We fit people who have lost a leg below the knee and walk enough to tire on a passive foot. We need a battery-powered ankle prosthesis, supplied complete from the wearer's socket to the foot, for 200 wearers a year.

1. Wearers weigh up to 100 kg.
2. The ankle must give 150 Nm at its peak. At push-off it must still turn at 200°/s against 100 Nm.
3. It must move under power through at least 14° toe up and 12° toe down.
4. The limb, without its shoe, should weigh no more than 2.55 kg.
5. From the sole of the bare foot to the top of the ankle's alignment pyramid: 240 mm at most. The ankle housing must pass down a trouser leg, so 80 mm wide and 110 mm deep at most.
6. It must fit clinic parts: the standard alignment pyramid, 30 mm tube, and the four-hole M6 pattern on a 36 mm square. The prosthetist needs at least 6° of tilt each way.
7. The foot is size 26 and goes into ordinary shoes with heels up to 10 mm.
8. The wearer's liner ends in a notched pin that needs a 10 mm hole. It must lock by itself and release by hand.
9. A full day is 5,000 strides. We want that on one charge. If it can't be had, the wearer must be able to change the battery by hand, standing.
10. With the battery flat or out, the ankle must still carry the wearer and must not flop. The wearer must be able to cut the power at once.
11. It will meet drips, dust and trouser cloth (IP22).
12. Wearing parts must last a year between services.

The maker is a small machine shop that also prints nylon. The volume carries no moulds or dies, and one fitter builds each ankle with hand tools.

The designer's answer:

**What a step asks for**

1. *Load case.* A 100 kg wearer weighs 981 N, so 150 Nm means standing on a point 153 mm ahead of the ankle axis, close to the toe. I size the drive and its load path for 150 Nm over the whole travel. I set the travel at 16° toe up and 14° toe down.

**Getting 150 Nm into a trouser leg**

2. *A ball screw behind the ankle.* The screw pushes and pulls on a crank 38.5 mm from the axis. The alternative is a gear train ending on the ankle axis. A small motor needs about 255:1, and at 5:1 a stage that takes four stages, each with its shaft and bearings. A belt and a screw do it in two.

3. *Motor beside the screw.* A motor in line with a 2 mm lead screw gets only 110:1 and must give 150 / (110 × 0.8) = 1.7 Nm, at an assumed efficiency of 80%. Its stack grows from 12 to about 27 mm. With the windings' ends and a bearing it stands 42 mm high, and leaving out the pulley saves 9 mm, so the ankle grows by some 33 mm, to 245 mm against the 240 allowed. So the motor stands in front of the screw and drives it by an HTD 3M belt on 15 and 35 teeth.

4. *The sums at both ends.* The screw's lever is 34.7 mm at 16° toe up and 38.5 mm at 14° toe down, so the ratio runs from 255 to 282.
   - Torque: the motor's 0.76 Nm peak × 255 × 0.8 = 155 Nm at the worst end.
   - Screw force: 150 / 0.0347 = 4.3 kN. The nut is rated 18 kN static and the screw's bearing 8.5 kN.
   - Speed: 200°/s is 8,500 to 9,400 rpm. At 16 mNm/A that takes up to 15.8 V of the battery's 25.9 V before resistance.
   - Current: 150 Nm draws up to 46 A, so the motor plug is rated 50 A peak.

5. *The drive swings.* The crank's end moves on an arc, so motor, belt and screw form one module on trunnions 52 mm above the ankle. The nut travels 19.5 mm. At least 4 mm of thread is left beyond it at either metal stop.

**A spring that shares the work**

6. *Parallel spring from neutral on.* A roller on the housing presses a plunger on a 272 N/mm die spring in the foot. At 12° toe up it is compressed 7.7 mm and gives 2.1 kN × 27.5 mm = 58 Nm, which leaves the drive 92 of 150 Nm. Without it, copper heat at that point would be (150/92)² = 2.7 times as high. A keeper screw holds the plunger back below neutral, so from neutral down the spring leaves the foot alone in swing. At 16° it is compressed 9.6 mm, 19% of its length, just inside the 20% I allow for long life.

**Joints and structure**

7. *Dry bushes at the slow joints.* The trunnions carry 2.16 kN each over 8 × 7.5 mm, or 36 MPa. The crank's journals carry the same over 10 × 4 mm, or 54 MPa. PTFE-lined bushes are commonly allowed 140 MPa in slow movement and need no grease.

8. *Milled 7075-T6 housing in two halves.* Each half holds one bush of the ankle, one of the trunnions and one of the two main circuit boards, so the fitter wires it lying open. Two 6 mm cheeks, a bracket and a bought carbon keel make the foot. The yoke round the nut is 42CrMo4. Ankle shaft, trunnion pins, plunger and the ankle's pyramid are hardened 420 stainless.

9. *Stops.* Rubber meets just beyond the driven range, and metal about a degree later toe up and two to three degrees later toe down.

**Battery, heat and loss of power**

10. *A pack for part of the day.* Seven 750 mAh cells hold 7 × 3.7 × 0.75 = 19.4 Wh, or 70 kJ. At an estimated 41 J a stride that is 1,700 strides. A full-day pack needs three times the cells, and the housing would be about 139 mm deep against 110. So the pack is the front of the housing and comes off when two side pads are pinched. Pulling it also cuts the power.

11. *No friction brake.* Transistors short the motor windings unless the controller holds them off. The ankle then yields slowly, at an estimated 20°/s under 100 Nm.

12. *Heat.* The drive module's flanks press on two silicone pads, squeezed from 1.5 to 1.2 mm, which lead the motor's heat to the housing.

**Wires and dirt**

13. The driver board sits in the outer half and the controller in the inner half. Both angle sensors stay above the ankle, so no wire crosses that joint. The motor leads and one flat cable have slack where the module swings. A guard, a bellows and a cup shut the screw in. Sealant closes the housing's seams.

**Fitting the wearer**

14. Two pyramids, one at the ankle and one under the socket, each tilt 7°. A 10 mm heel over the keel's 180 mm from heel to ball uses 3.2°. A sprung shuttle in the lock block catches the liner's pin, and a button frees it.

**Making, at 200 a year**

- Housing halves, top cover, cheeks, caps, bracket, drive housing, retainer, lock block: milled aluminium, no tooling.
- Shafts, pins, plunger, yoke, pulleys, spring guide, ankle pyramid: turned, then milled or ground where needed.
- Socket, battery case and lid, latches, rear cover, screw guard, nut cup: printed in PA12. The socket differs for every wearer.
- Gasket, heat pads, rubber stops: cut from sheet.
- Bought: motor kit, ball screw, bearings, belt, die spring, track roller, cells, connectors, keel, foot shell, titanium adapters rated for 125 kg.

**Assembly**

1. Build the drive module on the bench.
2. Press bushes and pins into the outer half. Fit roller, pads, driver board and plugs.
3. Lay in the ankle shaft and the module, then close with the wired inner half.
4. Plug the crossing leads through the roof. Fit top cover, pyramid and rear cover.
5. With the toe down, fit bracket and spring, cheeks, caps, keel and foot shell.
6. Click in the battery. Fit adapters and socket, and align.

No made piece needs a mould or die. Bushes, pins and bearings need a hand press; a trial build must show that one fitter's hand tools do the rest.

For service, the belt and its large pulley lift out with the top and rear covers off. The boards and the module need the battery, the covers and the foot off, then the inner half.

**Check against the brief**

1. 100 kg wearer: to be tested. The keel is rated 100 kg.
2. 150 Nm: not shown. The motor's 155 Nm at the worst end is 3% over, at an assumed efficiency of 80%. That must be measured; under 78%, the motor or its ratio must grow. The strength of the load path is to be tested. The yoke carries an estimated 540 MPa against a yield of 750, and the root of the ankle's pyramid up to 770 MPa against about 1,360; the fatigue of both must still be worked out. 200°/s at 100 Nm: to be tested, since it depends on the winding's resistance.
3. Travel: met, 16° and 14° against 14° and 12°.
4. Mass: missed, at an estimated 2.9 kg. The metal structure and the large ball screw with its bearing are the price of strength and life. Before release the limb must lose 350 g, spread over the socket, the metal structure and the ball screw, and still carry its full load and last its year.
5. Size: met, 212 mm high (240 allowed), 72 mm wide (80), 100 mm deep (110).
6. Clinic parts and tilt: met, 7° against 6°, about one axis with the other straight.
7. Shoes: met, with 3.2° of the ankle pyramid's 7° used for the heel; 3.8° is left that way, and all 7° under the socket.
8. Liner pin: met in layout. Locking is to be tested with real pins.
9. Day on one charge: missed, at least three packs a day. Change by hand: met in layout, but the pack sits at the ankle, so changing it while standing is to be tested.
10. Power lost: carrying the wearer isn't shown. The ankle sinks onto its spring and stops, whose strength must be worked out; the yielding speed is to be tested. Cutting the power at once: missed while walking, since the wearer must reach down to the ankle to pull the battery. Before any wearer walks on this ankle, it needs a proven stop button at the waist, wired down the leg to the driver, that cuts the motor's supply and leaves its windings shorted, even if the controller has failed; a broken wire must do the same. The model still lacks this button and its wiring, and still has the 350 g that the limb must lose.
11. IP22: to be tested.
12. Yearly service: 5,000 strides a day is 1.8 million a year. The screw's bearing is estimated at 4.9 million and the screw at 6.2 million; these, the dry bushes, the belt and the cells are to be tested.

Other weak spots: the drive's rms load on level ground is an estimated 42 to 45 Nm against 47 Nm rated, so the winding's heat on level ground is to be tested, and on a long, hard walk its thermistor may cut the current.

design.py (build123d, millimetres) builds the pieces and their assembly, and ends with product, the parts list, where each made piece names the folder of its shop programs. Its other words: bodies: what moves as one, the first standing still; joins: how the copies of a body hold; joints: a tree, each at 0 in the pose drawn; after: joints that move first; holds_by: the pair that keeps a setting, or hand, or load; stops: copies that meet at the end of a range; loops: pins that close a linkage; couples: gears, screws, belts and cables; followers: pushed along until they touch; springs: their two ends; cables: drawn only; order: each copy with the way it comes from, and how far; show: about six seconds of the product at work; stands: false if it is held, hung or bolted down; comes_out: pulls right out; prop: only held or worked on; bends: pressed aside as the other moves; yearly: how many are made in a year; spec: the ratings, loads, sizes and flows of such a product; turn: leaves its place by turning; drives: what moves each axis; tools: tool points with their payload; balances: it walks, flies, swims or balances; unit: two parts of one bought reducer or screw. Part 1 of 3:

FILE: design.py
import functools
import math
from bisect import bisect
from itertools import accumulate

from build123d import *


# The shank's frame has its origin on the ankle axis: x to the heel, y to the inside of this left leg, z up the pylon.
# Outlines are lists of corners (x, z) or (x, z, radius).

lean, heel_clear = 21, 151.4  # of the pylon from upright; the ankle axis above the floor
ankle_pose, toe_up, toe_down = 14, 16, 14  # from the neutral foot
socket_tilt, socket_twist, align_range = 5, 5, 7

# Skin of the housing, in plan about the pylon
pylon_x = 5
half_length, half_width = 50, 36
end_corner, side_corner, corner_r = (47.5, 25), (41, 32), 14
seam_z, cover_h, cover_bevel = 93, 9.5, 41
shell_wall, seam_gap = 1.8, 0.2

# Housing halves
front_x, rear_x, lug_x, floor_z, rear_z, skirt_z, chin_z = -17, 31, 43, 14.5, 13.5, 10.5, 25
neck_half, cheek_recess_y, lug_out = 20, 26.6, 27.7
cheek_recess_r, arch_r = 23, 27.5
nose, nose_r, nose_slot, nose_slot_r, nose_pin = (-29, -4), 6.5, 6.1, 10.3, (6, 32)
chin = [(-27.5, chin_z), (front_x, 36.5, 4.2), (front_x, seam_z)]
neck_outline = [(lug_x, seam_z), (lug_x, floor_z), (21, floor_z, 4.2), (19, 1, 10), (11, -11, 10), (5, -19.5, 5), (-6, -19.5, 5), (-10.5, -7.5, 3.2), (-35.5, -11.5, nose_r), (-35.5, 0.5, 6), (-22, 5.5, 4.2), (-22, chin_z, 3.2)]
arch_front, arch_rear, floor_x, skirt_x = -11.5, 14, 29.6, 36.5
seam_x, lap_y = 27.5, 32.3
rear_seam = [(lug_x, rear_z), (lug_x, 20, 8), (seam_x, 35, 10), (seam_x, seam_z)]
bay_x, roof_z, pocket_r = (-15, 27), 85.5, 4.2
bush_in, lug_in, motor_bay_y, board_y = 9, 18, 22, 28
flange_root = 1  # ISO 3547 flanged bush: the largest radius under its flange, and the chamfer of its seat
neck_shelf_z, shelf_z, board_bay_z, bay_floor = 23.5, 26.3, 30, 17
lead_bay = (-6.5, 18.5, 33)  # behind the boards: from x, to x, depth
board_relief, roof_opening = (39, 77, 29.2), (-7.2, 17.2)  # the leads between the halves are plugged through the opening
belt_hatch = [(0, 15), (26, lug_in)]  # open under the top cover: from x, half width
lug_windows = [(31.5, 63, 50, 82)]
guard_slot, plug_half = (22.2, 14.3), 6  # the floor's opening for the screw: from x, half width
plug_z, plug_ear, plug_tail = (86.5, 90.4), (-15, -9, 9.1), -4.5
tongue_x, tongue_z, tongue_y, tongue_flare = -8, (46, 79), 30.9, 1.5  # the recess's floor and flared mouth
catch_x, catch_z, catch_y = (-13.2, -11.1), (53, 73), 33.2  # the ridge that a latch hooks behind
neck_screws, neck_screw_seat, neck_screw_room = [(-15.5, 11), (15, 7), (0, -14.5)], 15.5, 7.6
half_dowels, cover_dowel, cover_dowel_hole = [(-19.5, 29), (-15.5, -2)], (22.5, 28.5), (3.02, 4.2)
rear_screws = [(23, 24), (23, 87)]  # y, z
peg, peg_size, peg_hole = (13, 88.5), (4, 8), (4.2, 7)  # beside the battery's connector
rear_relief, pulley_room_top = 1, 34  # between the rear cover and what moves
heel_guard = (15, 16.3, 46.8, -12)  # behind the yoke's travel: radii, from x, down to z
cover_pockets = [(-33, 15, 6.5), (0, 23, 3), (33, 15, 6.5)]  # from the pylon, width, depth

# Boards and connectors
board_at, board_size, board_holes, board_t, board_r = (6, 57.8), (40.6, 54), (33.4, 47), 1.6, 3.6
sensor_outline, sensor_hole, sensor_t, sensor_r = (-10.8, -3.5, 10.8, 11, 1), 7.5, 1, 11.5
heat_pad_x, heat_pad, heat_pad_t = -16.7, (7, 30, 1), 1.5
connectors = {"power": (10.2, 5.2, 9, 16), "motor": (12.4, 5.6, 9, 16), "link": (14, 4.3, 2.9, 6.3), "sensor": (8, 2.9, 4.3, 6.3), "side": (8, 4.3, 2.9, 6.3)}  # width, depth, height, mated length
power_at, phases_at, link_at = (10.5, 21), (10.5, 9.4), (-3.8, 23.7)  # on the driver
side_ats = [(-9.1, 23.7, 180), (-9, -16, 0), (-11, 15.2, -90)]  # on the controller, with their turn: motor encoder, ankle encoder, load gauge
vibrator_at, vibrator_size = (9, -15), (10, 3)
probe_at, probe_pitch, probe_hole, probe_relief = (-8.8, -0.6), 2, 0.8, (4.2, 0.5)  # for the winding's thermistor, on the encoder board; the housing is relieved under these pads
gauge_at, gauge_size = (13, 73), (8, 12, 0.3)  # y, z on the front wall, which the ankle's moment stretches
power_pitch, pin_hole, pin_play, fet_x, wire_d, ribbon_t = 5, 1.85, 0.15, -15.5, 1.6, 0.8
phase_pitch, phase_hole, phase_wire_d = 4, 2.35, 1.7

# Pyramids and adapters
dome_r, dome_foot, post_r, pyramid_top, pyramid_half, pyramid_slope = 25, 16.7, 10, 32.8, 8.5, 15  # the standard prosthetic pyramid
pyramid_root = (23.7, 1.5)  # where the faces end above the dome's centre, and their radius there
flange_t, hollow_d, hollow_depth = 4.5, 24, 4.5
lower_dome_z, upper_dome_z = 86, 185
ankle_flange, ankle_holes = (46, 52, 6.5), (33, 39)
plate_flange, plate_holes = (52, 52, 7), (36, 36)  # four-hole socket adapter, 36 mm square
plate_notch = (27, 3, 2)
receiver_bore, receiver_seat, set_screw_z, set_screw_len = 27.1, 15.5, 28.9, 14
tube_d, tube_bore, tube_top, shoulder_z = 30, 25.6, 61.5, 33.3  # 30 mm pylon tube
band_r, lobe_w, sleeve_r, ring_r, sleeve_seat = 19.2, 12, 17.2, 21.7, 37
lug_screw, lug_size, slit = (21.5, 58), (27, 16, 11), (1.5, 50, 38, 54)  # slit: width, saw, and the x and z where the saw's centre stops
lock_h, lock_rib, lock_bore_z, liner_pin_d = 21, (31, 3, 1.2, 9), 9.5, 10
lock_stop = (10, 4.5, 2.5, 24)  # the dowel that keeps the shuttle in: y, z, diameter, length
lock_seat, lock_thread = (13, 3), (10, 1, 8)
lock_pocket, lock_pockets = (14, 25, 5.5), [(-16.5, 13.5), (16.5, 18.5)]  # lightening, under the socket; each one's x and depth
shuttle_bore, shuttle_play, shuttle_travel = 14, 0.2, 1.5  # the lock's inside
shuttle_y, button = (-13.5, 14, 30), (10, 1)  # its end, shoulder and button along y; the button's diameter and chamfer
blade_y, blade_t, blade_root, blade_hole, blade_bite = (-5.5, 7.3), 2.5, 0.5, 10.2, 1.2  # the hole lies off the pin by the bite
lock_spring, lock_spring_room = (6.5, 0.6, 4, 10.5), (7, 5)  # outside, wire, coils, free length
anchor_size, anchor_z, anchor_funnel, anchor_edge = (48, 48, 7), (12, 19.5), 15.5, 2  # inside the socket
socket_sleeve = (6.4, 10)  # through the socket's floor: the screws clamp metal

crank, crank_drop, lead = 38.5, 10, 2
trunnion_z = 52
belt_pitch, belt_w, belt_back, belt_z, belt_centres = 3, 9, 1.2, 21.5, 27.75  # HTD 135-3M-09
motor_teeth, screw_teeth, groove_d, groove_in, tooth_r, pitch_line = 15, 35, 1.9, 0.3, 0.3, 0.38
idler_at, idler_slot, idler_bearing, idler_spacer = (-21.5, 13.9), (13.2, 17, 5.2), (5, 13, 4), (5.1, 7, 1)  # on the belt's back; slot: from y, to y, width
block_x, block_half, block_z = (-14, 15), 16.8, (-18, 13)  # its flanks give the stator's heat to the pads on the housing's lugs
block_notch = (10, -7)  # between the flanks, behind the screw: half width, up to z
motor_pad, motor_pad_eye = (-7, -17, 9.5, 11, 1), (15.4, 10)  # eye: round the trunnion bush's flange, and its opening to the front
cup_r, cup_z, boss_r, boss_top = 21, (block_z[0], 8), 8.5, block_z[1]
stator_d, stator_bore, stack_z, winding_d, winding_z = 38, 24.4, (-11.5, 0.5), 35.5, (-17.5, 4.8)
rotor_d, rotor_bore, rotor_z = 23.6, 18, (-12.5, 1.5)
motor_bearing, motor_bearing_z, bearing_lip_d = (6, 13, 5), (-20, 6), 10.5
bearing_seat_d, winding_gap, cap_boss_r, post_d = 12.995, 0.5, 8.5, 5.4
screw_room_d, ring_relief, small_thread = 13.2, (16, 0.5), 6.5
magnet_pocket, set_flat, belt_margin = (4.05, 2), (4, 0.5), 0.4
pulley_hub_d, pulley_flange, locknut_room = 11.6, (1.2, 1), 24
screw_bearing, bearing_ring_d, retainer_t, retainer_holes = (6, 24, 15), 14, 2.5, (22, 26)
bearing_proud, retainer_z, retainer_skirt = 8.3, 18, (24.1, 4.5)  # skirt: bore, depth; it ends short of the housing, so that the retainer clamps the narrowest bearing too
retainer_crown, crown_room, retainer_seat = (27.6, 2.2), (28.4, 0.6), (6, 2.9)  # crown: diameter, lip over the bearing; its room in the hollow pulley: diameter, gap above; seat of a screw's head: diameter, depth
ear_at, ear_angle, ear_r = 22.3, 40, 3.3
lead_at, lead_hole, probe_way = (-12.6, 7.3), 5, (-0.6, -14.2)  # the ways out of the motor for its phases and its thermistor
motor_cap_t, motor_cap_low, post_z = 2.5, -22.5, -23.5
pulley_seat_z, pulley_bore, hub_d, set_z = 14, 5, 16.4, 17.5
nut_seat_z, screw_top, screw_tip, thread_top, screw_d, shank_d = 30.5, 38.5, -112, -38, 14, 12  # two pitches of thread are left beyond the nut at either metal stop
locknut = (16, 8, 0.5)  # outside, height, pitch
key_size, key_z, keyway = (2, 2, 8), 22, (2.04, 4.1)  # DIN 6885
yoke_r, yoke_h, yoke_neck, nut_thread, nut_size = 14.5, 14, (13, 14.5, 8), (22, 10, 1.5), (26, 30)  # neck: diameter, where its cone begins, radius where that meets the ball
trunnion_d, crank_d, collar_y, pin_end = 8, 10, 16.9, 26.9
trunnion_seat, trunnion_collar, collar_room, seat_press = (9, 7), (12.5, 1), 13, 0.03  # seat: diameter, and where it ends; the collar is shut in between housing and bush
stop_pad, stop_pad_y = (9.5, 5.2, 5), 17.2  # over the yoke's necks; they give 1.5, then the cheeks land on the floor
guard_x, guard_r, guard_top, guard_wall, guard_hole = 36.3, 13, 28, 1.2, 16  # the cup that closes the floor round the screw
bellows_d, bellows_folds = (15.4, 22), 6
nut_cup = (5, 29, 16, 2)  # over the nut, below it, bore, vent

# Foot, in its own neutral frame
cheek_in, cheek_t, cheek_r = 21.1, 6, 22
arm_r, lobe_r = 15, 10
cheek_body = [(-21, -6.5), (-26, -74, 3), (42, -74, 3), (57, -24, 10), (45, -3)]  # below the collar
cheek_windows = [[(-15, -10, 4.2), (-19, -60.5, 4.2), (29, -60.5, 4.2)], [(-6, -13, 4.2), (37, -62, 4.2), (42.5, -19, 4.2), (24, -13, 4.2)]]
cheek_lightening = (15, 8, (60, 100, 140, 180))  # radius, diameter, angles
cheek_eye = (48, -23, 7)
cap_circles, cap_out, cap_edge, cap_face, cap_rim = [(-1, 0, 24), (30, -13, 14.5), (14, -12, 19)], 33, 2, 1.7, 2.2
cap_dowel, cap_dowel_hole, washer_size = (14, -2), (3.1, 3.2), (17.3, 4)
cap_ring, ring_groove, cap_bore, cap_lead_in = (15, 1.5), 2, 17.4, 0.5  # the O-ring that a cap is pushed over
shaft_d, shaft_end_d, shaft_thread, running_play = 12, 10, (5, 10), 0.04
ring_magnet, ring_y, collar = (18, 4), -1.5, (15, 2)
bracket_x, bracket_z, side_z = (-46, 39), (-74, -61), -67.5
bracket_dowels, bracket_screws, keel_bolts = (-18, 33), (1, 13), [(-5, 0), (24, -15.5), (24, 15.5)]
bracket_dowel, dowel_proud, side_thread, bracket_nose_r = (6, 14), 2, 9, 20  # the dowels lead the cheeks on
fork_x, fork_half = 6, 10  # the nut cup swings through the bracket's forked rear
roller, roller_race = (19, 12), 11
plunger_x, plunger_head, spigot, rod_d, rod_thread = -27.3, (30, 4), (15.8, 3.5), 10, (6, 12)
spring_size, spring_preload = (32, 16, 51), 1.8  # ISO 10243: hole, rod, free length; the shortest spring of that standard is preloaded too
stop_ring, free_stroke, full_stroke = (10.4, 15.4, 4), 7.9, 8.3  # the plunger meets the rubber, then its screw lands on the bracket: the metal toe-up stop
guide_bush, guide_lip, guide_room, guide_flange = 12, 10.4, 12.5, 4
guide_screws, guide_screw_seat, keeper_washer = 11.5, 1, (6.4, 12, 1.6)
keel_top = [(-162, -82.5), (-140, -85), (-112, -85.5), (-85, -79), (-56, -74), (42, -74), (55, -79), (68, -86.5)]
keel_under = [(68, -90), (55, -84.5), (42, -81), (-56, -81), (-85, -85), (-112, -90), (-140, -88.5), (-162, -85)]  # the arch leaves 5 under the keel plate
keel_plan = [(-162, 17, 14), (-115, 33, 60), (-40, 26, 100), (68, 22, 20)]
keel_t, clamp_plate, clamp_window = 7, (8, 4), (14, 18)  # plate: radius round each bolt, thickness; its window: x, diameter

# Battery
case_side = [(-50, seam_z - seam_gap), (-50, 37), (-32, 24.6), (-28.1, 24.6), (front_x - seam_gap, 36.5, 4.2), (front_x - seam_gap, seam_z - seam_gap)]
case_room = [(-50, 91), (-50, 41), (-31.4, 27.2), (-28.9, 27.2), (-19.6, 37), (-10, 37), (-10, 91)]
case_edge = (31.5, 5)  # the bevel round its lower edge: from y, and how far it rises
partition_y, lid_x, lid_half, case_wall = (25.3, 26.4), (-19.45, -18.25), 30, 1.4
cell_size, cell_z, cells, cell_tape = (2.7, 50, 46), 37.2, 7, 0.1  # with a tenth to swell into
guard_z, guard_t, socket_half = 84, 1.2, 7
latch_z = (51, 74.7)  # between the case's ears
pad_front = [(-16.5, latch_z[1]), (-22, 81, 1), (-25.5, 81, 1), (-27.5, 78.5, 1), (-27.5, 48, 1), (-25.5, 45.2, 1), (-22, 45.2, 1), (-16.5, latch_z[0])]
pad_x, pad_rear, pad_z, pad_proud, latch_gap = -27.5, -15.5, (45.2, 81), 0.5, 0.5
pimple_rows, pimple_pitch, pimple_d = [(-25, 50, 5), (-19, 53.6, 4)], 7.2, 2.6
latch_pin, latch_in, latch_swing, knuckle_x = (-15.6, 33), 31.3, 16, -13.9
hook_y, hook_ramp, ear_point = 32.3, 30, (3.5, 2.2)  # an ear's point: length, lead-in
latch_spring, latch_spring_at = (4, 0.35, 3, 7.5), (-23.5, 63)  # outside, wire, coils, free length
gasket_t, gasket_z, gasket_half = 2, (82.5, 92.7), 10
grip_recess = (43.5, 48.5, 40, 70, 0.6)

# Socket, foot shell and shoe. Rows: station, the two extents across, fullness, widest line.
socket_rows = [(0, -31, 31, -31, 31, 3), (12, -37, 36, -34, 34, 2.6), (26, -49, 42, -42, 42, 2.2), (42, -61, 46, -50, 50, 2), (58, -64, 51, -54, 54, 2), (80, -64, 57, -57, 57, 2),
               (110, -63, 62, -58, 58, 2), (145, -62, 64, -59, 59, 2), (190, -62, 62, -60, 60, 2), (250, -63, 56, -57, 57, 2)]
socket_wall, socket_floor, socket_root = 4, anchor_z[1], (4, 58)  # root: so much more wall at the base, running out at this height
socket_brim = [(-90, 192), (-62, 198), (-42, 226), (-16, 240), (12, 226), (34, 190), (80, 178)]
shell_rows = [(-175, -19, 19, -96, -72, 2.4, -82), (-155, -32, 32, -98, -68, 2.6, -83), (-125, -42, 42, -100, -59, 2.6, -84), (-98, -44, 44, -100, -44, 2.5, -84), (-76, -43, 43, -100, -28, 2.6, -80),
              (-50, -41, 41, -100, -8, 3, -74), (-20, -39, 39, -100, 2, 4, -68), (20, -37, 37, -100, 2, 4.5, -66), (48, -35, 35, -100, -2, 4.5, -70), (80, -31, 31, -100, -8, 4.5, -78)]
shell_ends, shell_t, shell_floor = dict(start=(12, "dome"), end=(26, "dome")), 3.5, -90
shell_bed, shell_play = -78, 0.2  # up to here the hollow has the keel's outline
shell_lips = [[(-190, -82.3), (-162, -82.3), (-140, -84.7), (-132, -84.7), (-132, -50), (-190, -50)], [(58, -80.3), (68.5, -86.3), (90, -86.3), (90, -74), (58, -74)]]  # over the keel's ends
shell_rim = [(-70, 0), (-64, -24), (-52, -37), (-30, -42), (0, -43), (40, -42), (100, -38)]
upper_rows = [(-191, -19, 19, -93, -66, 2.4, -80), (-178, -30, 30, -99, -63, 2.5, -85), (-155, -41, 41, -104, -62, 2.6, -87), (-125, -49, 49, -106, -52, 2.6, -87), (-98, -51, 51, -106, -38, 2.5, -86),
              (-76, -50, 50, -106, -22, 2.6, -82), (-52, -48, 48, -106, 5, 2.9, -76), (-20, -45, 45, -106, 26, 4.2, -68), (20, -43, 43, -106, 26, 5, -68), (48, -40, 40, -106, 18, 4.6, -74), (87, -35, 35, -106, 10, 4, -82)]
upper_ends, shoe_wall = dict(start=(9, "dome"), end=(32, "dome")), 3
collar_line = [(-60, 30), (-55, 12), (-48, 5), (-38, -2), (-30, -13), (-22, -26), (-10, -35), (6, -37), (28, -33), (54, -25), (76, -14), (110, -6)]
welt_line = [(-215, -72), (-185, -79), (-142, -86), (-100, -87), (-57, -82), (-8, -77), (28, -75), (70, -78), (115, -82)]
tread_line = [(-215, -78), (-184, -92), (-152, -106), (-115, -115), (-85, -118), (-60, -121), (-30, -130)]
sole_rows = [(-194, 5, -86), (-192, 14, -88), (-187, 22, -92), (-179, 30, -97), (-167, 38, -103), (-150, 45, -110), (-130, 50, -115), (-108, 53, -118), (-85, 54, -120), (-60, 52, -119), (-35, 49, -119),
             (-10, 47, -121), (15, 47, -123), (38, 46, -125), (56, 44, -126), (71, 40, -126), (83, 33, -124), (91, 24, -121), (96, 13, -117), (98, 4, -114)]  # station, half width, underside
sole_flank = [(0, 4), (0.06, 1.2), (0.17, 0), (0.28, 0.8), (0.33, 2), (0.4, 0.5), (0.5, 0.8), (0.56, 2.2), (0.64, 0.3), (0.8, 0.5), (1, 2)]  # share of the height, how far in
sole_top, toe_cap_x, insole_z = -70, -184, -93
dial_at, dial_d, dial_h, dial_tilt, dial_turn = (-51, -48.5, -27.5), 30, 20, 16, 20
lace_guides = [((-120, 8, -50), 5, 27, 2), ((-108, 19, -45.5), 16, 27, 10), ((-83, 22, -30.5), 16, 38, 20), ((-59, 11, -2.5), 5, 46, 6)]  # place, diameter, and the tilt of its seat forward and outward
lace_crown = [(-115, -47.3), (-95, -36), (-70, -15.5)]  # where the lace crosses the instep
heel_strap, strap_t = [(-4, -32), (14, -29), (44, -80), (24, -80)], 1.2
eyestay = [(-131, -30), (-131, -55), (-115, -55), (-106, -51), (-94, -50), (-94, -42), (-78, -44), (-73, -32), (-64, -44), (-56, -48), (-38, -47), (-26, -40), (-20, -24), (-44, -6), (-62, -16), (-80, -27), (-108, -43)]
heel_roll = [(15.5, -25), (15.5, -39.5), (28, -38), (54, -30), (76, -19), (100, -13), (100, 0)]
sole_creases, crease_d = [((-102, -53.5, -111), (-85, -54.5, -103)), ((-41, -49.7, -113), (-18, -48.2, -100)), ((10, -47.5, -117), (34, -47, -98))], 3

# Worked out
cheek_out = cheek_in + cheek_t
ankle_mouth, trunnion_mouth, crank_mouth = (d + 2 + 2 * flange_root for d in (shaft_d, trunnion_d, crank_d))
crank_at = (crank * math.cos(math.radians(crank_drop)), -crank * math.sin(math.radians(crank_drop)))
screw_x = crank * math.cos(math.radians(crank_drop + ankle_pose))
yoke_z = -crank * math.sin(math.radians(crank_drop + ankle_pose)) - trunnion_z
motor_x = -belt_centres
bearing_top = block_z[1] + bearing_proud
screw_bearing_z, crown_top, idler_z = bearing_top - screw_bearing[2], bearing_top + retainer_crown[1], retainer_z + retainer_t + idler_spacer[2]
upper_seat_z, winding_roof = motor_bearing_z[1] + motor_bearing[2] + 0.1, winding_z[1] + winding_gap
teeth_z = (belt_z - belt_margin, belt_z + belt_w + belt_margin)
sensor_posts = [(sensor_hole, way * sensor_hole) for way in (-1, 1)]
ratio = 2 * math.pi * screw_x / lead * screw_teeth / motor_teeth
flange_z = lower_dome_z + dome_foot - flange_t
sleeve_end = upper_dome_z - lower_dome_z - shoulder_z
plunger_top = nose[1] - roller[0] / 2
stroke = nose[1] - (Rot(0, -ankle_pose, 0) * Pos(nose[0], 0, nose[1])).position.Z
spring_len = spring_size[2] - spring_preload - stroke
spring_seat = plunger_top - plunger_head[1] - spring_size[2] + spring_preload
guide_top = plunger_top - plunger_head[1] - spigot[1] - free_stroke - stop_ring[2]
guide_floor = spring_seat - guide_flange
rod_end = guide_floor + full_stroke + rod_thread[0] + keeper_washer[2]
bellows_len = guard_top - guard_wall - trunnion_z - yoke_z - yoke_h / 2
shuttle_r, lock_floor = (shuttle_bore - shuttle_play) / 2, shuttle_y[0] - shuttle_travel
probe_holes = [(probe_at[0], probe_at[1] + way * probe_pitch / 2) for way in (-1, 1)]
ear_places = [(i * ear_at * math.cos(math.radians(ear_angle)), j * ear_at * math.sin(math.radians(ear_angle))) for i in (-1, 1) for j in (-1, 1)]
board_screws = [(board_at[0] + i * board_holes[0] / 2, board_at[1] + j * board_holes[1] / 2) for i in (-1, 1) for j in (-1, 1)]
sensor_screws = [(i * sensor_hole, sensor_r + sensor_hole) for i in (-1, 1)]
pitches = {2: 0.4, 2.5: 0.45, 3: 0.5, 4: 0.7, 5: 0.8, 6: 1, 8: 1.25}
clearances = {2: 2.2, 2.5: 2.9, 3: 3.4, 4: 4.5, 5: 5.5, 6: 6.6}
drill_point = 0.3  # of a drill's diameter, at 118 degrees
head_share = 2.24  # ISO 10642: head to thread
lead_in = 0.3
pin_over, press, slip = 0.01, 0.01, 0.03  # a hardened pin is m6; its hole is reamed so much under size to hold it, or over size to slide on
root_r = 0.6  # at the shoulders of hardened shafts


def outline(corners):
    """A face from corners (x, y) or (x, y, radius)."""
    points = [Vector(*c[:2]) for c in corners]
    runs = []
    for k, (corner, point) in enumerate(zip(corners, points)):
        if len(corner) < 3:
            runs.append((point, None, point))
            continue
        back, ahead = (points[k - 1] - point).normalized(), (points[(k + 1) % len(points)] - point).normalized()
        half = math.acos(back.dot(ahead)) / 2
        reach = corner[2] / math.tan(half)
        runs.append((point + back * reach, point + (back + ahead).normalized() * (corner[2] / math.sin(half) - corner[2]), point + ahead * reach))
    edges = [Edge.make_three_point_arc(*run) for run in runs if run[1] is not None]
    edges += [Edge.make_line(a[2], b[0]) for a, b in zip(runs, runs[1:] + runs[:1]) if (a[2] - b[0]).length > 1e-6]
    face = Face(Wire(edges))
    return face if face.normal_at().Z > 0 else -face


def window(x0, y0, x1, y1, radius=0):
    return outline([(x, y, radius) if radius else (x, y) for x, y in ((x0, y0), (x1, y0), (x1, y1), (x0, y1))])


def wrapped(circles):
    """The outline that a band takes round circles (x, y, radius), listed anticlockwise. One with a negative radius presses on its back."""
    normals = []
    for (x0, y0, r0), (x1, y1, r1) in zip(circles, circles[1:] + circles[:1]):
        normals.append(math.atan2(y1 - y0, x1 - x0) - math.acos((r0 - r1) / math.hypot(x1 - x0, y1 - y0)))
    on = lambda c, angle: Vector(c[0] + c[2] * math.cos(angle), c[1] + c[2] * math.sin(angle))
    edges = []
    for k, circle in enumerate(circles):
        start, sweep = normals[k - 1], (normals[k] - normals[k - 1]) % math.copysign(2 * math.pi, circle[2])
        edges.append(Edge.make_three_point_arc(*(on(circle, start + sweep * share) for share in (0, 0.5, 1))))
        edges.append(Edge.make_line(on(circle, normals[k]), on(circles[(k + 1) % len(circles)], normals[k])))
    return Face(Wire(edges))


def square(size):
    return [(i * size[0] / 2, j * size[1] / 2) for i in (-1, 1) for j in (-1, 1)]


def side(y):
    """The plane for a side outline (x, z), y to the outside of the leg."""
    return Plane.XZ.offset(y)


def mouth(at, out):
    return Plane(origin=at, z_dir=out).location


def turned(profile):
    """A solid of revolution about z from corners (radius, z)."""
    return Solid.revolve(Plane.XZ * outline(profile), 360, Axis.Z)


def drilled(d, depth, mouth_d=0, above=0):
    """What a drill and a 90 degree countersink take away below z = 0."""
    top = [(mouth_d / 2, above), *[(mouth_d / 2, 0)] * bool(above), (d / 2, (d - mouth_d) / 2)] if mouth_d else [(d / 2, above)]
    return turned([(0, above), *top, (d / 2, -depth), (0, -depth - drill_point * d)])


def tapped(d, thread):
    """A blind metric thread, with three pitches of the tap drill under it."""
    core, depth = d - pitches[d], thread + 3 * pitches[d]
    return turned([(0, 0), (d / 2, 0), (d / 2, -thread), (core / 2, -thread), (core / 2, -depth), (0, -depth - drill_point * core)])


def countersunk(d, depth):
    """The clearance hole of an ISO 10642 screw."""
    return drilled(clearances[d], depth, head_share * d)


def ring(bore, outside, z0, z1):
    return turned([(bore / 2, z0), (outside / 2, z0), (outside / 2, z1), (bore / 2, z1)])


def plan(inset=0, corners="faceted"):
    """The housing in plan: four crowned sides, with faceted or round corners."""
    end_r = ((half_length - end_corner[0]) ** 2 + end_corner[1] ** 2) / (2 * (half_length - end_corner[0]))
    side_r = ((half_width - side_corner[1]) ** 2 + side_corner[0] ** 2) / (2 * (half_width - side_corner[1]))
    with BuildSketch() as skin:
        Rectangle(2 * half_length + 2, 2 * half_width + 2)
        for way in (-1, 1):
            with Locations(Pos(way * (half_length - end_r), 0) * Rot(0, 0, 90)):
                Circle(end_r - inset, mode=Mode.INTERSECT)
            with Locations((0, way * (half_width - side_r))):
                Circle(side_r - inset, mode=Mode.INTERSECT)
        if corners == "round":
            fillet(skin.vertices(), corner_r - inset)
        else:
            facet = (Vector(side_corner) - Vector(end_corner)).normalized()
            reach = Vector(end_corner).dot(Vector(facet.Y, -facet.X)) - inset
            Polygon((reach / facet.Y, 0), (0, -reach / facet.X), (-reach / facet.Y, 0), (0, reach / facet.X), align=None, mode=Mode.INTERSECT)
    face = Pos(pylon_x, 0) * skin.face()
    return face if face.normal_at().Z > 0 else -face


def skin_prism(inset=0):
    return Solid.extrude(plan(inset, "round"), (0, 0, seam_z))


def flank_y(x, inset=0):
    """The half width of the housing's crowned side."""
    return half_width - inset - (half_width - side_corner[1]) * ((x - pylon_x) / side_corner[0]) ** 2


def side_prism(corners, y0=-50, y1=50):
    return Solid.extrude(side(y0) * outline(corners), (0, y0 - y1, 0))


def side_cut(line, way, reach=200):
    """All that lies above (way 1) or below (-1) a smooth line of the side view."""
    with BuildPart() as cut:
        with BuildSketch(Plane.XZ):
            with BuildLine():
                Spline(*line)
                Polyline(line[-1], (line[-1][0], way * 2 * reach), (line[0][0], way * 2 * reach), line[0])
            make_face()
        extrude(amount=reach, both=True)
    return cut.part


def section(x, y0, y1, z0, z1, n, mid, slope, side):
    """The outline across X at x: y0 to y1 wide at height mid, z0 to z1 high. n: 2 an ellipse, 3 full, 6 nearly square; (above, below) if they differ. Both halves lean in from mid by slope, the draft."""
    y, half, edges = (y0 + y1) / 2, (y1 - y0) / 2, []
    for high, power in zip((z1 - mid, z0 - mid), n if isinstance(n, tuple) else (n, n)):
        if abs(high) < 1e-6:
            edges.append(Edge.make_line((x, y1, mid), (x, y0, mid)))
            continue
        lean = min(slope * abs(high), 0.6 * half)
        turns = [k * math.pi / 400 for k in range(401)]
        rise = [abs(math.sin(t)) ** (2 / power) if 0 < k < 400 else 0 for k, t in enumerate(turns)]
        fine = [Vector(x, y + (half - lean * r) * math.copysign(abs(math.cos(t)) ** (2 / power), math.cos(t)), mid + high * r) for t, r in zip(turns, rise)]
        run = [0, *accumulate((b - a).length for a, b in zip(fine, fine[1:]))]
        spots = [(bisect(run, s := run[-1] * k / 12) - 1, s) for k in range(1, 12)]
        points = [fine[0], *(fine[i] + (fine[i + 1] - fine[i]) * ((s - run[i]) / (run[i + 1] - run[i])) for i, s in spots), fine[-1]]
        ways = [Vector(0, -lean, way * high).normalized() * (run[-1] / 12) for way in (1, -1)]
        edges.append(Edge.make_spline(points, ways, parameters=list(range(13)), scale=False))
    return Wire([edges[side < 0], Edge.make_line((x, y0, mid), (x, y1, mid))] if side else edges)


def rounded(s, depth, how):
    """Rows that close the end s over depth: a "dome", a barrel about "y" or "z" (which narrows at its tip, for draft), or "flat" with an edge of that radius."""
    x, y0, y1, z0, z1, n, mid = s
    y, out = (y0 + y1) / 2, []
    for f in (0.12, 0.2, 0.3, 0.4, 0.5, 0.6, 0.7, 0.8, 0.87, 0.93, 0.97, 0.99, 1):
        fy, fz = {"dome": (f, f), "y": (1, f), "z": (f, 1 - (1 - f) ** 4 * 1.3), "flat": (1, 1)}[how]
        edge = abs(depth) * (1 - f) * (how == "flat")
        out.append((x + depth * (1 - math.sqrt(1 - f * f)), y + (y0 - y) * fy + edge, y + (y1 - y) * fy - edge, mid + (z0 - mid) * fz + edge, mid + (z1 - mid) * fz - edge, n, mid))
    return out


def even(rows):
    """Rows at even steps, on curves that pass through the given ones and never overshoot them: a loft through uneven sections bulges."""
    flat = [(*r[:5], *(r[5] if isinstance(r[5], tuple) else (r[5], r[5])), r[6]) for r in rows]
    steps = [math.hypot(b[0] - a[0], max(abs(v - u) for u, v in zip(a[1:5], b[1:5]))) for a, b in zip(flat, flat[1:])]
    rates = [[(v - u) / h for u, v in zip(a, b)] for a, b, h in zip(flat, flat[1:], steps)]
    slopes = [rates[0], *([2 * p * q / (p + q) if p * q > 0 else 0 for p, q in zip(a, b)] for a, b in zip(rates, rates[1:])), rates[-1]]
    out, count = [], min(max(round(sum(steps) / 15), 20), 40)
    for i in range(count):
        s, k = i * sum(steps) / (count - 1), 0
        while k < len(steps) - 1 and s > steps[k]:
            s, k = s - steps[k], k + 1
        t, h = s / steps[k], steps[k]
        r = [(1 + 2 * t) * (1 - t) ** 2 * a + t * (1 - t) ** 2 * h * p + t * t * (3 - 2 * t) * b + t * t * (t - 1) * h * q for a, b, p, q in zip(flat[k], flat[k + 1], slopes[k], slopes[k + 1])]
        out.append((*r[:5], (r[5], r[6]), r[7]))
    return out


def laid(rows, wall, start, end, past):
    rows = [(*r[:5], r[5] if len(r) > 5 else 2.5, r[6] if len(r) > 6 else (r[3] + r[4]) / 2) for r in rows]
    if wall:
        slope = lambda k, i: (rows[min(k + 1, len(rows) - 1)][i] - rows[max(k - 1, 0)][i]) / (rows[min(k + 1, len(rows) - 1)][0] - rows[max(k - 1, 0)][0])
        rows = [(r[0], *(r[i] + wall * math.hypot(1, slope(k, i)) * (1 if i % 2 else -1) for i in range(1, 5)), *r[5:]) for k, r in enumerate(rows)]
    for way, how in ((1, start), (-1, end)):
        first, rest = (rows[0], rows[1:]) if way > 0 else (rows[-1], rows[-2::-1])
        first = (first[0] + way * (wall if how else -past * bool(wall)), *first[1:])
        rows = ((rounded(first, way * max(how[0] - wall, 1), how[1]) if how else [first]) + rest)[::way]
    return even(rows)


def body(rows, wall=0.0, start=None, end=None, side=0, past=1.0, draft=1.5, at=Plane.XY):
    """A smooth solid along X through rows (x, y0, y1, z0, z1, n, mid); n and mid may be left off; mid = z0 (a flat bottom) is for solid bodies with square or dome ends only.
    start, end: (depth, "dome", "y", "z" or "flat") closes that end inside the first or last x, round or with an edge radius, and the next row lies further in than depth; None cuts it square and leaves it open.
    With wall: the room inside, which runs past an open end. side: 1 or -1 gives only what lies above or below mid; a room then reaches 1 past it, so that a half shell is the one less the other. at: where X, Y and Z lie."""
    rows = [(*r[:6], r[6] - side * bool(wall)) for r in laid(rows, wall, start, end, past)]
    near = [(rows[max(k - 1, 0)], rows[min(k + 1, len(rows) - 1)]) for k in range(len(rows))]
    steep = [min(math.hypot(1, max(abs(b[1] - a[1]), abs(b[2] - a[2])) / (b[0] - a[0])), 4) for a, b in near]
    return Solid.make_loft([at * section(*r, math.tan(math.radians(draft)) * s, side) for r, s in zip(rows, steep)])


# Housing

def housing_holes(hand):
    """The holes of the outer (left) or inner (right) half, both drawn as the outer: (kind, diameter, depth, mouth, the way out)."""
    inward, up = (0, 1, 0), (0, 0, 1)
    holes = [("ream", shaft_d + 2, neck_half, (0, -bush_in, 0), inward), ("ream", trunnion_d + 2, lug_out, (screw_x, -lug_in, trunnion_z), inward),
             ("ream", nose_pin[0] + (slip if hand == "right" else -press), 11, (nose[0], -nose_slot, nose[1]), inward)]
    holes += [("ream", 3 + (slip if hand == "right" else -press), 4.6, (x, 0, z), inward) for x, z in half_dowels]
    holes += [("tap", 2, 4.1, (x, -board_y, z), inward) for x, z in board_screws]
    if hand == "left":
        holes += [("tap", 4, 11, (x, 0, z), inward) for x, z in neck_screws]
    else:
        holes += [("tap", 2, 5, (x, -bush_in, z), inward) for x, z in sensor_screws]
        holes += [("relief", *probe_relief, (probe_at[0], -bush_in, sensor_r + probe_at[1]), inward)]
        holes += [("drill", clearances[4], neck_half, (x, 0, z), inward) for x, z in neck_screws]
    holes += [("tap through", 5, seam_z - roof_z + 2, (pylon_x + way * ankle_holes[0] / 2, -ankle_holes[1] / 2, seam_z), up) for way in (-1, 1)]
    holes += [("ream", 3 - press, 5, (cover_dowel[0], -cover_dowel[1], seam_z), up)]
    holes += [("tap", 3, 7.5, (lug_x, -y, z), (1, 0, 0)) for y, z in rear_screws]
    return holes + [("drill", *peg_hole, (front_x, -peg[0], peg[1]), (-1, 0, 0))]


def hole(kind, d, depth):
    if kind == "tap":
        return tapped(d, depth)
    if kind == "tap through":
        return Solid.make_cylinder(d / 2, depth, Plane((0, 0, -depth)))
    return drilled(d, depth, d + 2 * lead_in) if kind == "ream" else drilled(d, depth)


@functools.cache
def housing_blank():
    """The outer half without its holes."""
    over_cheek = outline([*chin, (lug_x, seam_z), (lug_x, floor_z), (floor_x, floor_z), (16, 16.8), (-16, cheek_recess_r - 1), (-22, chin_z)])
    arch_rear_z = math.sqrt(arch_r ** 2 - arch_rear ** 2)
    over_cap = outline([*chin, (lug_x, seam_z), (lug_x, floor_z), (floor_x, floor_z), (arch_rear, arch_rear_z), (arch_front, chin_z)])
    skirt = [(lug_x, skirt_z, 2.9), (skirt_x, skirt_z, 4), (arch_rear, arch_rear_z), (arch_front, chin_z)]
    flank = outline([*chin, *rear_seam[:0:-1], *skirt])
    lap = outline([*chin, (rear_x, seam_z), (rear_x, rear_seam[2][1] - (rear_x - seam_x) * (rear_seam[2][1] - rear_seam[1][1]) / (lug_x - seam_x), 10), rear_seam[1], *skirt])
    steps = [(0, neck_half, outline(chin + neck_outline), 0), (neck_half, cheek_recess_y, over_cheek, cheek_recess_r), (cheek_recess_y, lug_out, over_cap, arch_r), (lug_out, lap_y, lap, arch_r), (lap_y, half_width + 1, flank, arch_r)]
    pockets = [(nose_slot, wrapped([(*nose, nose_slot_r), (nose[0] - 10, nose[1] - 4, nose_slot_r), (nose[0] + 1, nose[1] - 8, nose_slot_r)])),
               (board_relief[2], window(roof_opening[0], board_relief[1] - 2 * pocket_r, roof_opening[1], seam_z + 5)),
               *[(y, window(x, roof_z - 5, rear_x + 5, seam_z + 5)) for x, y in belt_hatch],
               (plug_half, window(front_x - 1, plug_z[0], roof_opening[0] + 1, plug_z[1])),
               (plug_ear[2], window(plug_ear[0], plug_z[0], plug_ear[1], plug_z[1], 1.6)),
               (guard_slot[1], window(guard_slot[0], floor_z - 5, lug_x + 1, bay_floor + 1)),
               (bush_in, outline([(-11.3, -10, 10), (11.3, -10, 10), (11.3, bay_floor), (20, bay_floor), (20, 40), (-11.3, 40)])),
               (lug_in, outline([(bay_x[0], roof_z, pocket_r), (bay_x[0], neck_shelf_z, pocket_r), (13, neck_shelf_z), (13, bay_floor, pocket_r), (lug_x + 1, bay_floor), (lug_x + 1, seam_z + 1), (rear_x, seam_z + 1), (rear_x, roof_z)])),
               (motor_bay_y, window(bay_x[0], shelf_z, bay_x[1], roof_z, pocket_r)),
               (board_y, window(bay_x[0], board_bay_z, bay_x[1], roof_z, pocket_r)),
               (board_relief[2], window(bay_x[0], board_relief[0], bay_x[1], board_relief[1], pocket_r)),
               (lead_bay[2], window(lead_bay[0], board_bay_z, lead_bay[1], roof_z, pocket_r)),
               *[(lug_out, window(*box, pocket_r)) for box in lug_windows]]
    low, high = tongue_z[0] - seam_gap, tongue_z[1] + seam_gap
    recess = outline([(front_x - 2, low - tongue_flare - 2), (front_x + tongue_flare, low), (tongue_x + seam_gap, low, 1.6), (tongue_x + seam_gap, high, 1.6), (front_x + tongue_flare, high), (front_x - 2, high + tongue_flare + 2)])
    recesses = [(catch_y, recess), (tongue_y, (recess - window(catch_x[0], catch_z[0], catch_x[1], catch_z[1])).face())]
    crown = skin_prism()
    with BuildPart() as half:
        for y0, y1, shape, arch in steps:
            with BuildSketch(side(y0)):
                add(shape)
                if arch:
                    Circle(arch, mode=Mode.SUBTRACT)
            extrude(amount=y1 - y0)
        add(crown.fuse(Solid.make_box(100, neck_half, 60, Plane((-50, -neck_half, -50)))), mode=Mode.INTERSECT)
        for depth, shape in pockets:
            extrude(Plane.XZ * shape, depth, mode=Mode.SUBTRACT)
        for y, shape in recesses:
            extrude(side(y) * shape, half_width, mode=Mode.SUBTRACT)
    return half.part


def housing_half(hand):
    with BuildPart() as half:
        add(housing_blank())
        for kind, d, depth, at, out in housing_holes(hand):
            with Locations(mouth(at, out)):
                add(hole(kind, d, depth), mode=Mode.SUBTRACT)
        for d, seat in ((ankle_mouth, side(neck_half)), (trunnion_mouth, mouth((screw_x, -lug_in, trunnion_z), (0, 1, 0)))):
            with Locations(seat):
                Cone(0, d / 2, d / 2, align=(Align.CENTER, Align.CENTER, Align.MAX), mode=Mode.SUBTRACT)
        if hand == "right":
            with BuildSketch(side(neck_screw_seat)):
                with Locations(*neck_screws):
                    Circle(neck_screw_room / 2)
            extrude(amount=neck_half - neck_screw_seat, mode=Mode.SUBTRACT)
            mirror(about=Plane.XZ, mode=Mode.REPLACE)
    return half.part


def make_outer_housing():
    return housing_half("left")


def make_inner_housing():
    return housing_half("right")


def make_top_cover():
    base, seat = plan(), flange_z - seam_z
    with BuildPart() as cover:
        extrude(base, cover_h, taper=cover_bevel)
        with BuildSketch(Plane((pylon_x, 0, seat))):
            RectangleRounded(ankle_flange[0] + 0.2, ankle_flange[1] + 0.2, ankle_flange[2])
        extrude(amount=cover_h, mode=Mode.SUBTRACT)
        for x, width, depth in cover_pockets:
            with BuildSketch(Plane((pylon_x + x, 0, 0))):
                RectangleRounded(width, 50, 6)
            extrude(amount=depth, mode=Mode.SUBTRACT)
        with Locations((pylon_x, 0, seat)), GridLocations(*ankle_holes, 2, 2):
            Hole(clearances[5] / 2, seat)
        with Locations(*[mouth((cover_dowel[0], way * cover_dowel[1], 0), (0, 0, -1)) for way in (-1, 1)]):
            add(hole("ream", *cover_dowel_hole), mode=Mode.SUBTRACT)
    return cover.part


def make_rear_cover():
    seam = [(x + seam_gap, *rest) for x, *rest in rear_seam]
    outside = side_prism([*seam[:-1], (seam[-1][0], seam_z - seam_gap), (56, seam_z - seam_gap), (56, rear_z, 10)])
    room = side_prism([(20, bay_floor), (56 - shell_wall - 0.5, bay_floor, 8), (56 - shell_wall - 0.5, seam_z), (20, seam_z)]) & skin_prism(shell_wall)
    x0, x1, z0, z1, depth = grip_recess
    grips = (side_prism([(x0, z0, 2), (x1, z0, 2), (x1, z1, 2), (x0, z1, 2)]) - skin_prism(depth)).solids()
    skin, screws = skin_prism(), [(way * y, z) for y, z in rear_screws for way in (-1, 1)]
    with BuildPart() as cover:
        add(outside)
        add(room, mode=Mode.SUBTRACT)
        with BuildSketch(Plane.YZ.offset(lug_x)):  # screw bosses
            with Locations(*screws):
                Circle(4.7)
        extrude(amount=12)
        add(skin, mode=Mode.INTERSECT)
        add(grips, mode=Mode.SUBTRACT)
        with BuildSketch(Plane((crank, 0, heel_guard[3]))):  # keeps fingers and cloth from the yoke
            Circle(heel_guard[1])
            Circle(heel_guard[0], mode=Mode.SUBTRACT)
            add(window(heel_guard[2] - crank, -half_width, half_length, half_width), mode=Mode.INTERSECT)
        extrude(amount=bay_floor + 3 - heel_guard[3])
        with Locations((guard_x, 0, rear_z - 1)):  # room for the screw guard
            add(ring(0, 2 * guard_slot[1], 0, guard_top), mode=Mode.SUBTRACT)
        with Locations((screw_x, 0, trunnion_z)):  # room for the pulley
            add(ring(0, 2 * (tip_r(screw_teeth) + pulley_flange[0] + rear_relief), teeth_z[0] - rear_relief, pulley_room_top), mode=Mode.SUBTRACT)
        with Locations(*[mouth((lug_x + 4, y, z), (1, 0, 0)) for y, z in screws]):
            Cylinder(clearances[3] / 2, 10, mode=Mode.SUBTRACT)
            Cylinder(3.1, 12, align=(Align.CENTER, Align.CENTER, Align.MIN), mode=Mode.SUBTRACT)
    return cover.part


# Pyramids, adapters and socket. Each has its origin at the centre of its dome.

def on_dome(r):
    return math.sqrt(dome_r ** 2 - r ** 2)


def pyramid_corner():
    """The root of the pyramid's face at +x, with z up that face."""
    return Pos(pyramid_half - (pyramid_top - pyramid_root[0]) * math.tan(math.radians(pyramid_slope)), 0, pyramid_root[0]) * Rot(0, pyramid_slope, 0)

def pyramid_piece(flange, holes, screw, notch=None):
    """A prosthetic male pyramid on its dome and flange."""
    back, neck = dome_foot - flange_t, on_dome(post_r)
    undercut = pyramid_corner() * side_prism([(0, 0, pyramid_root[1]), (post_r, 0), (post_r, 2 * post_r), (0, 2 * post_r)])
    with BuildPart() as piece:
        with BuildSketch(Plane.XZ):
            with BuildLine():
                Polyline((post_r, neck), (post_r, pyramid_top), (0, pyramid_top), (0, dome_foot), (on_dome(dome_foot), dome_foot))
                RadiusArc((post_r, neck), (on_dome(dome_foot), dome_foot), dome_r)
            make_face()
        revolve(axis=Axis.Z)
        with PolarLocations(0, 4):
            add(undercut, mode=Mode.SUBTRACT)
        with BuildSketch(Plane.XY.offset(back)):
            RectangleRounded(*flange)
        extrude(amount=flange_t)
        add(turned([(0, back), (hollow_d / 2, back), (hollow_d / 2, back + hollow_depth, pyramid_root[1]), (0, back + hollow_depth)]), mode=Mode.SUBTRACT)
        with Locations((0, 0, dome_foot)), GridLocations(*holes, 2, 2):
            add(countersunk(screw, flange_t), mode=Mode.SUBTRACT)
        if notch:
            with BuildSketch(Plane.XY.offset(back)):
                with PolarLocations(flange[0] / 2 + notch[1], 4):
                    RectangleRounded(4 * notch[1], notch[0], pocket_r)
            extrude(amount=notch[2], mode=Mode.SUBTRACT)
    return piece.part


def make_ankle_pyramid():
    return pyramid_piece(ankle_flange, ankle_holes, 5)


def make_socket_plate():
    return pyramid_piece(plate_flange, plate_holes, 6, plate_notch)


def set_screw_seat(turn, tilt=0):
    """Where the head of a receiver's set screw lies when its tip bears on a pyramid that leans toward it by tilt."""
    slope, lean_in = math.radians(pyramid_slope), math.radians(tilt)
    face_r = pyramid_half - (pyramid_top - set_screw_z) * math.tan(slope)
    seat = Rot(0, 0, turn) * Pos(face_r, 0, set_screw_z) * Rot(0, 90 + pyramid_slope, 0)
    face, across = face_r * math.cos(slope) - set_screw_z * math.sin(slope), face_r * math.sin(slope) + set_screw_z * math.cos(slope)
    edge = pyramid_half * math.sin(slope) + pyramid_top * math.cos(slope)
    on_tip = face / math.cos(lean_in) + (across + math.copysign(3.4, tilt)) * math.tan(lean_in)
    on_edge = face * math.cos(lean_in) + edge * math.sin(lean_in)
    return seat * Pos(0, 0, (min(on_tip, on_edge) if tilt > 0 else on_tip) - face + set_screw_len)


def receiver(outside, inside):
    """A pyramid receiver with four M8 set screws, and what the two profiles add to it."""
    rim = on_dome(receiver_seat)
    with BuildPart() as piece:
        with BuildSketch(Plane.XZ):
            with BuildLine():
                Polyline((receiver_seat, rim), *outside, *inside, (receiver_bore / 2, on_dome(receiver_bore / 2)))
                RadiusArc((receiver_bore / 2, on_dome(receiver_bore / 2)), (receiver_seat, rim), dome_r)
            make_face()
        revolve(axis=Axis.Z)
        with Locations(*[set_screw_seat(turn) for turn in range(0, 360, 90)]):
            Hole(4, set_screw_len)
    return piece.part


def adapter_profiles():
    rim = on_dome(receiver_seat)
    return ([(18.2, rim), (18.9, rim + 0.7), (21.4, 30.3), (sleeve_r, shoulder_z), (tube_d / 2 - 0.02, shoulder_z), (tube_d / 2 - 0.02, tube_top - 0.8), (tube_d / 2 - 0.5, tube_top)],
            [(tube_bore / 2, tube_top), (tube_bore / 2, 34.6), (receiver_bore / 2, 33)])


def make_tube_adapter():
    blank = receiver(*adapter_profiles())
    with BuildPart() as adapter:
        add(blank)
        with BuildSketch() as lobes:
            Circle(band_r)
            Rectangle(50, lobe_w)
            Rectangle(lobe_w, 50)
            fillet(lobes.vertices().filter_by(lambda v: math.hypot(v.X, v.Y) < band_r + 1 and min(abs(v.X), abs(v.Y)) > 1), 3.2)
        extrude(amount=tube_top, mode=Mode.INTERSECT)
    return adapter.part


def clamp_profiles():
    rim, z0, z1, tip = on_dome(receiver_seat), lug_screw[1] - lug_size[2] / 2, lug_screw[1] + lug_size[2] / 2, lug_size[0]
    return ([(18.2, rim), (18.9, rim + 0.7), (ring_r, 31.5), (sleeve_r, 36), (sleeve_r, z0), (tip - 3, z0), (tip, z0 + 3), (tip, z1 - 3), (tip - 3, z1), (sleeve_r, z1), (sleeve_r, sleeve_end)],
            [(tube_d / 2 + 0.4, sleeve_end), (tube_d / 2, sleeve_end - 0.8), (tube_d / 2, sleeve_seat), (receiver_bore / 2, sleeve_seat)])


def make_tube_clamp():
    blank = receiver(*clamp_profiles())
    with BuildPart() as clamp:
        add(blank)
        with BuildSketch(Plane.XY.offset(sleeve_seat)) as waste:
            Circle(lug_size[0] + 5)
            Circle(sleeve_r, mode=Mode.SUBTRACT)
            Rectangle(lug_size[0] + 6, lug_size[1], align=(Align.MIN, Align.CENTER), mode=Mode.SUBTRACT)
            fillet(waste.vertices().filter_by(lambda v: math.hypot(v.X, v.Y) < sleeve_r + 1 and abs(v.Y) > 1), 3.2)
        extrude(amount=sleeve_end, mode=Mode.SUBTRACT)
        with BuildSketch(Plane.XZ):
            SlotCenterPoint((slit[2], sleeve_end), slit[2:], slit[1])
        extrude(amount=slit[0] / 2, both=True, mode=Mode.SUBTRACT)
        with Locations(mouth((lug_screw[0], 0, lug_screw[1]), (0, 1, 0))):
            Hole(2.5, lug_size[1])
            Cylinder(clearances[5] / 2, lug_size[1], align=(Align.CENTER, Align.CENTER, Align.MIN), mode=Mode.SUBTRACT)
    return clamp.part


def make_lock_block():
    rib_w, rib_h, rib_out, rib_z = lock_rib
    half = plate_flange[0] / 2
    with BuildPart() as block:
        with BuildSketch():
            RectangleRounded(*plate_flange)
        extrude(amount=lock_h)
        with BuildSketch(Plane.XY.offset(rib_z - rib_h / 2)):
            add(window(-half - rib_out, -rib_w / 2 - 1.5, 0, rib_w / 2 + 1.5))
            with Locations(*[(-half - 5.2, way * (rib_w / 2 + 1.5)) for way in (-1, 1)]):
                Circle(5.2, mode=Mode.SUBTRACT)
        extrude(amount=rib_h)
        for x, depth in lock_pockets:
            with BuildSketch(Plane((x, 0, lock_h))):
                RectangleRounded(*lock_pocket)
            extrude(amount=-depth, mode=Mode.SUBTRACT)
        Hole(liner_pin_d / 2)
        with GridLocations(*plate_holes, 2, 2):
            Hole(clearances[6] / 2)
        with Locations(mouth((0, -half, lock_bore_z), (0, -1, 0))):
            Hole(lock_seat[0] / 2, lock_seat[1])
            Hole(lock_thread[0] / 2, half)
        with Locations(mouth((0, half, lock_bore_z), (0, 1, 0))):
            Hole(shuttle_bore / 2, half - lock_floor)
        with Locations(mouth((-half, *lock_stop[:2]), (-1, 0, 0))):
            Hole((lock_stop[2] - press) / 2, half)
    return block.part


def shuttle_profile():
    end, shoulder, tip = shuttle_y
    return [(shuttle_r - 0.5, end), (shuttle_r, end + 0.5), (shuttle_r, shoulder), (button[0] / 2, shoulder, root_r), (button[0] / 2, tip - button[1]), (button[0] / 2 - button[1], tip)]


def stop_flat():
    """The flat that runs over the lock's dowel: from, to, and how far below the axis."""
    y, z, d, length = lock_stop
    return y - d / 2, y + d / 2 + shuttle_travel, lock_bore_z - z - d / 2 - 0.1


def make_pin_lock():
    """The shuttle, along z with its top at -y. Its blade drops into a notch of the liner's pin; pressing the button centres the hole, and the pin comes out."""
    profile, (flat_from, flat_to, flat_y) = shuttle_profile(), stop_flat()
    with BuildPart() as shuttle:
        add(turned([(0, profile[0][1]), *profile, (0, profile[-1][1])]))
        with BuildSketch(Plane.YZ):
            for way in (-1, 1):
                add(window(way * blade_t / 2, blade_y[0], way * shuttle_bore, blade_y[1], blade_root))
            add(window(flat_y, flat_from, shuttle_bore, flat_to))
        extrude(amount=shuttle_bore, both=True, mode=Mode.SUBTRACT)
        with Locations(mouth((0, -blade_t / 2, blade_bite), (0, -1, 0))):
            add(drilled(blade_hole, blade_t, blade_hole + 2 * lead_in), mode=Mode.SUBTRACT)
        add(ring(0, lock_spring_room[0], shuttle_y[0], shuttle_y[0] + lock_spring_room[1]), mode=Mode.SUBTRACT)
    return shuttle.part


def make_lock_spring():
    with BuildPart() as spring:
        add(ring(lock_spring[0] - 2 * lock_spring[1], lock_spring[0], 0, shuttle_travel + lock_spring_room[1]))
    return spring.part


def make_lock_plug():
    r, length = lock_thread[0] / 2, lock_thread[2]
    with BuildPart() as plug:
        add(turned([(0, 2.6), (4.4, 2.6), (5.6, 1.8), (5.6, 0), (r, 0), (r, 0.5 - length), (r - 0.5, -length), (0, -length)]))
        with BuildSketch(Plane.XY.offset(2.6)):
            RegularPolygon(2.5, 6, major_radius=False)
        extrude(amount=-5, mode=Mode.SUBTRACT)
    return plug.part


def make_socket():
    upright = Plane(origin=(0, 0, 0), x_dir=(0, 0, 1), z_dir=(0, 1, 0))
    outside, brim = body(socket_rows, draft=0, at=upright), side_cut(socket_brim, 1)
    more = [socket_root[0] * max(1 - row[0] / socket_root[1], 0) for row in socket_rows]
    inner_rows = [(z, x0 + t, x1 - t, y0 + t, y1 - t, n) for (z, x0, x1, y0, y1, n), t in zip(socket_rows, more)]
    room = body(inner_rows, socket_wall, draft=0, at=upright).split(Plane.XY.offset(socket_floor))
    with BuildPart() as pocket:  # for the anchor
        with BuildSketch(Plane.XY.offset(anchor_z[0])):
            RectangleRounded(anchor_size[0] + 0.6, anchor_size[1] + 0.6, anchor_size[2])
        extrude(amount=socket_floor)
        fillet(pocket.edges().group_by(Axis.Z)[0], anchor_edge)
    with BuildPart() as socket:
        add(outside)
        add(room, mode=Mode.SUBTRACT)
        add(brim, mode=Mode.SUBTRACT)
        add(pocket.part, mode=Mode.SUBTRACT)
        Hole(liner_pin_d / 2 + 0.3, socket_floor)
        with GridLocations(*plate_holes, 2, 2):
            Hole(socket_sleeve[1] / 2 + 0.1, socket_floor)
    return socket.part


def make_socket_anchor():
    """The four socket screws draw it down on the socket's floor."""
    thickness = anchor_z[1] - anchor_z[0]
    with BuildPart() as anchor:
        with BuildSketch():
            RectangleRounded(*anchor_size)
        extrude(amount=thickness)
        fillet(anchor.edges().group_by(Axis.Z)[0], anchor_edge)
        with GridLocations(*plate_holes, 2, 2):
            Hole(3)
        with Locations((0, 0, thickness)):
            add(drilled(liner_pin_d, thickness, anchor_funnel), mode=Mode.SUBTRACT)
    return anchor.part


# Drive module

def make_drive_housing():
    with BuildPart() as housing:
        with BuildSketch(Plane((motor_x, 0, cup_z[0]))) as cup:
            Circle(cup_r)
            with Locations(*ear_places):
                Circle(ear_r)
            fillet(cup.vertices().filter_by(lambda v: abs(math.hypot(v.X, v.Y) - cup_r) < 1e-3 and abs(v.Y) > 1), 3.2)
        extrude(amount=cup_z[1] - cup_z[0])
        extrude(Plane.XY.offset(block_z[0]) * window(block_x[0], -block_half, block_x[1], block_half, 5), block_z[1] - block_z[0])
        extrude(Plane.XY.offset(block_z[0]) * window(0, -block_notch[0], 2 * block_x[1], block_notch[0], pocket_r), block_notch[1] - block_z[0], mode=Mode.SUBTRACT)
        with BuildSketch(Plane.XY.offset(cup_z[1])) as boss:
            with Locations((motor_x, 0)):
                Circle(boss_r)
            add(outline([(motor_x, -boss_r), (block_x[0], -boss_r, 3.2), (block_x[0], -boss_r - 3.3), (0, 0), (block_x[0], boss_r + 3.3), (block_x[0], boss_r, 3.2), (motor_x, boss_r)]))
        extrude(amount=boss_top - cup_z[1])
        with Locations((motor_x, 0, 0)):
            add(turned([(0, cup_z[0]), (stator_d / 2 + lead_in, cup_z[0]), (stator_d / 2, cup_z[0] + lead_in), (stator_d / 2, stack_z[1]), ((winding_d + winding_gap) / 2, stack_z[1]), ((winding_d + winding_gap) / 2, winding_roof),
                        (bearing_seat_d / 2 + lead_in, winding_roof), (bearing_seat_d / 2, winding_roof + lead_in), (bearing_seat_d / 2, upper_seat_z), (bearing_lip_d / 2, upper_seat_z), (bearing_lip_d / 2, boss_top), (0, boss_top)]), mode=Mode.SUBTRACT)
        add(turned([(0, block_z[1]), (screw_bearing[1] / 2 + lead_in, block_z[1]), (screw_bearing[1] / 2, block_z[1] - lead_in), (screw_bearing[1] / 2, screw_bearing_z), (ring_relief[0] / 2, screw_bearing_z),
                    (ring_relief[0] / 2, screw_bearing_z - ring_relief[1]), (screw_room_d / 2, screw_bearing_z - ring_relief[1]), (screw_room_d / 2, cup_z[0]), (0, cup_z[0])]), mode=Mode.SUBTRACT)
        with Locations((motor_x + lead_at[0], lead_at[1], cup_z[1])):
            Hole(lead_hole / 2, 4)
        with Locations((0, 0, block_z[1])), GridLocations(*retainer_holes, 2, 2):
            add(tapped(3, small_thread), mode=Mode.SUBTRACT)
        with Locations(*[mouth((motor_x + x, y, cup_z[0]), (0, 0, -1)) for x, y in ear_places]):
            add(tapped(2.5, small_thread), mode=Mode.SUBTRACT)
        with Locations(Plane.XZ):
            add(pin_bore(trunnion_seat[0], collar_y - trunnion_collar[1], root_r), mode=Mode.SUBTRACT)
        with Locations(*[mouth((0, way * collar_y, 0), (0, way, 0)) for way in (-1, 1)]):
            Hole(collar_room / 2, trunnion_collar[1])
    return housing.part


def pin_bore(d, face, chamfered=lead_in):
    """One reamed hole from face to face, which holds a pin at each end in line."""
    r = d / 2
    return turned([(0, -face), (r + chamfered, -face), (r, chamfered - face), (r, face - chamfered), (r + chamfered, face), (0, face)])


def trunnion_pin_profile():
    """From the screw outward: seat, collar, journal."""
    seat, collar_r, journal, inside = (trunnion_seat[0] + seat_press) / 2, trunnion_collar[0] / 2, (trunnion_d - running_play) / 2, collar_y - trunnion_collar[1]
    return [(seat - lead_in, trunnion_seat[1]), (seat, trunnion_seat[1] + lead_in), (seat, inside, root_r), (collar_r, inside), (collar_r, collar_y), (journal, collar_y, root_r), (journal, pin_end - lead_in), (journal - lead_in, pin_end)]


def make_trunnion_pin():
    profile = trunnion_pin_profile()
    with BuildPart() as pin:
        add(turned([(0, profile[0][1]), *profile, (0, profile[-1][1])]))
    return pin.part


def make_motor_heat_pad():
    """It is bonded to a lug of the housing and squeezed against the drive housing, whose greased flank slides on it."""
    eye_d, opening = motor_pad_eye
    with BuildPart() as pad:
        with BuildSketch():
            add(window(*motor_pad))
            Circle(eye_d / 2, mode=Mode.SUBTRACT)
            Rectangle(eye_d, opening, align=(Align.MAX, Align.CENTER), mode=Mode.SUBTRACT)
        extrude(amount=heat_pad_t)
    return pad.part
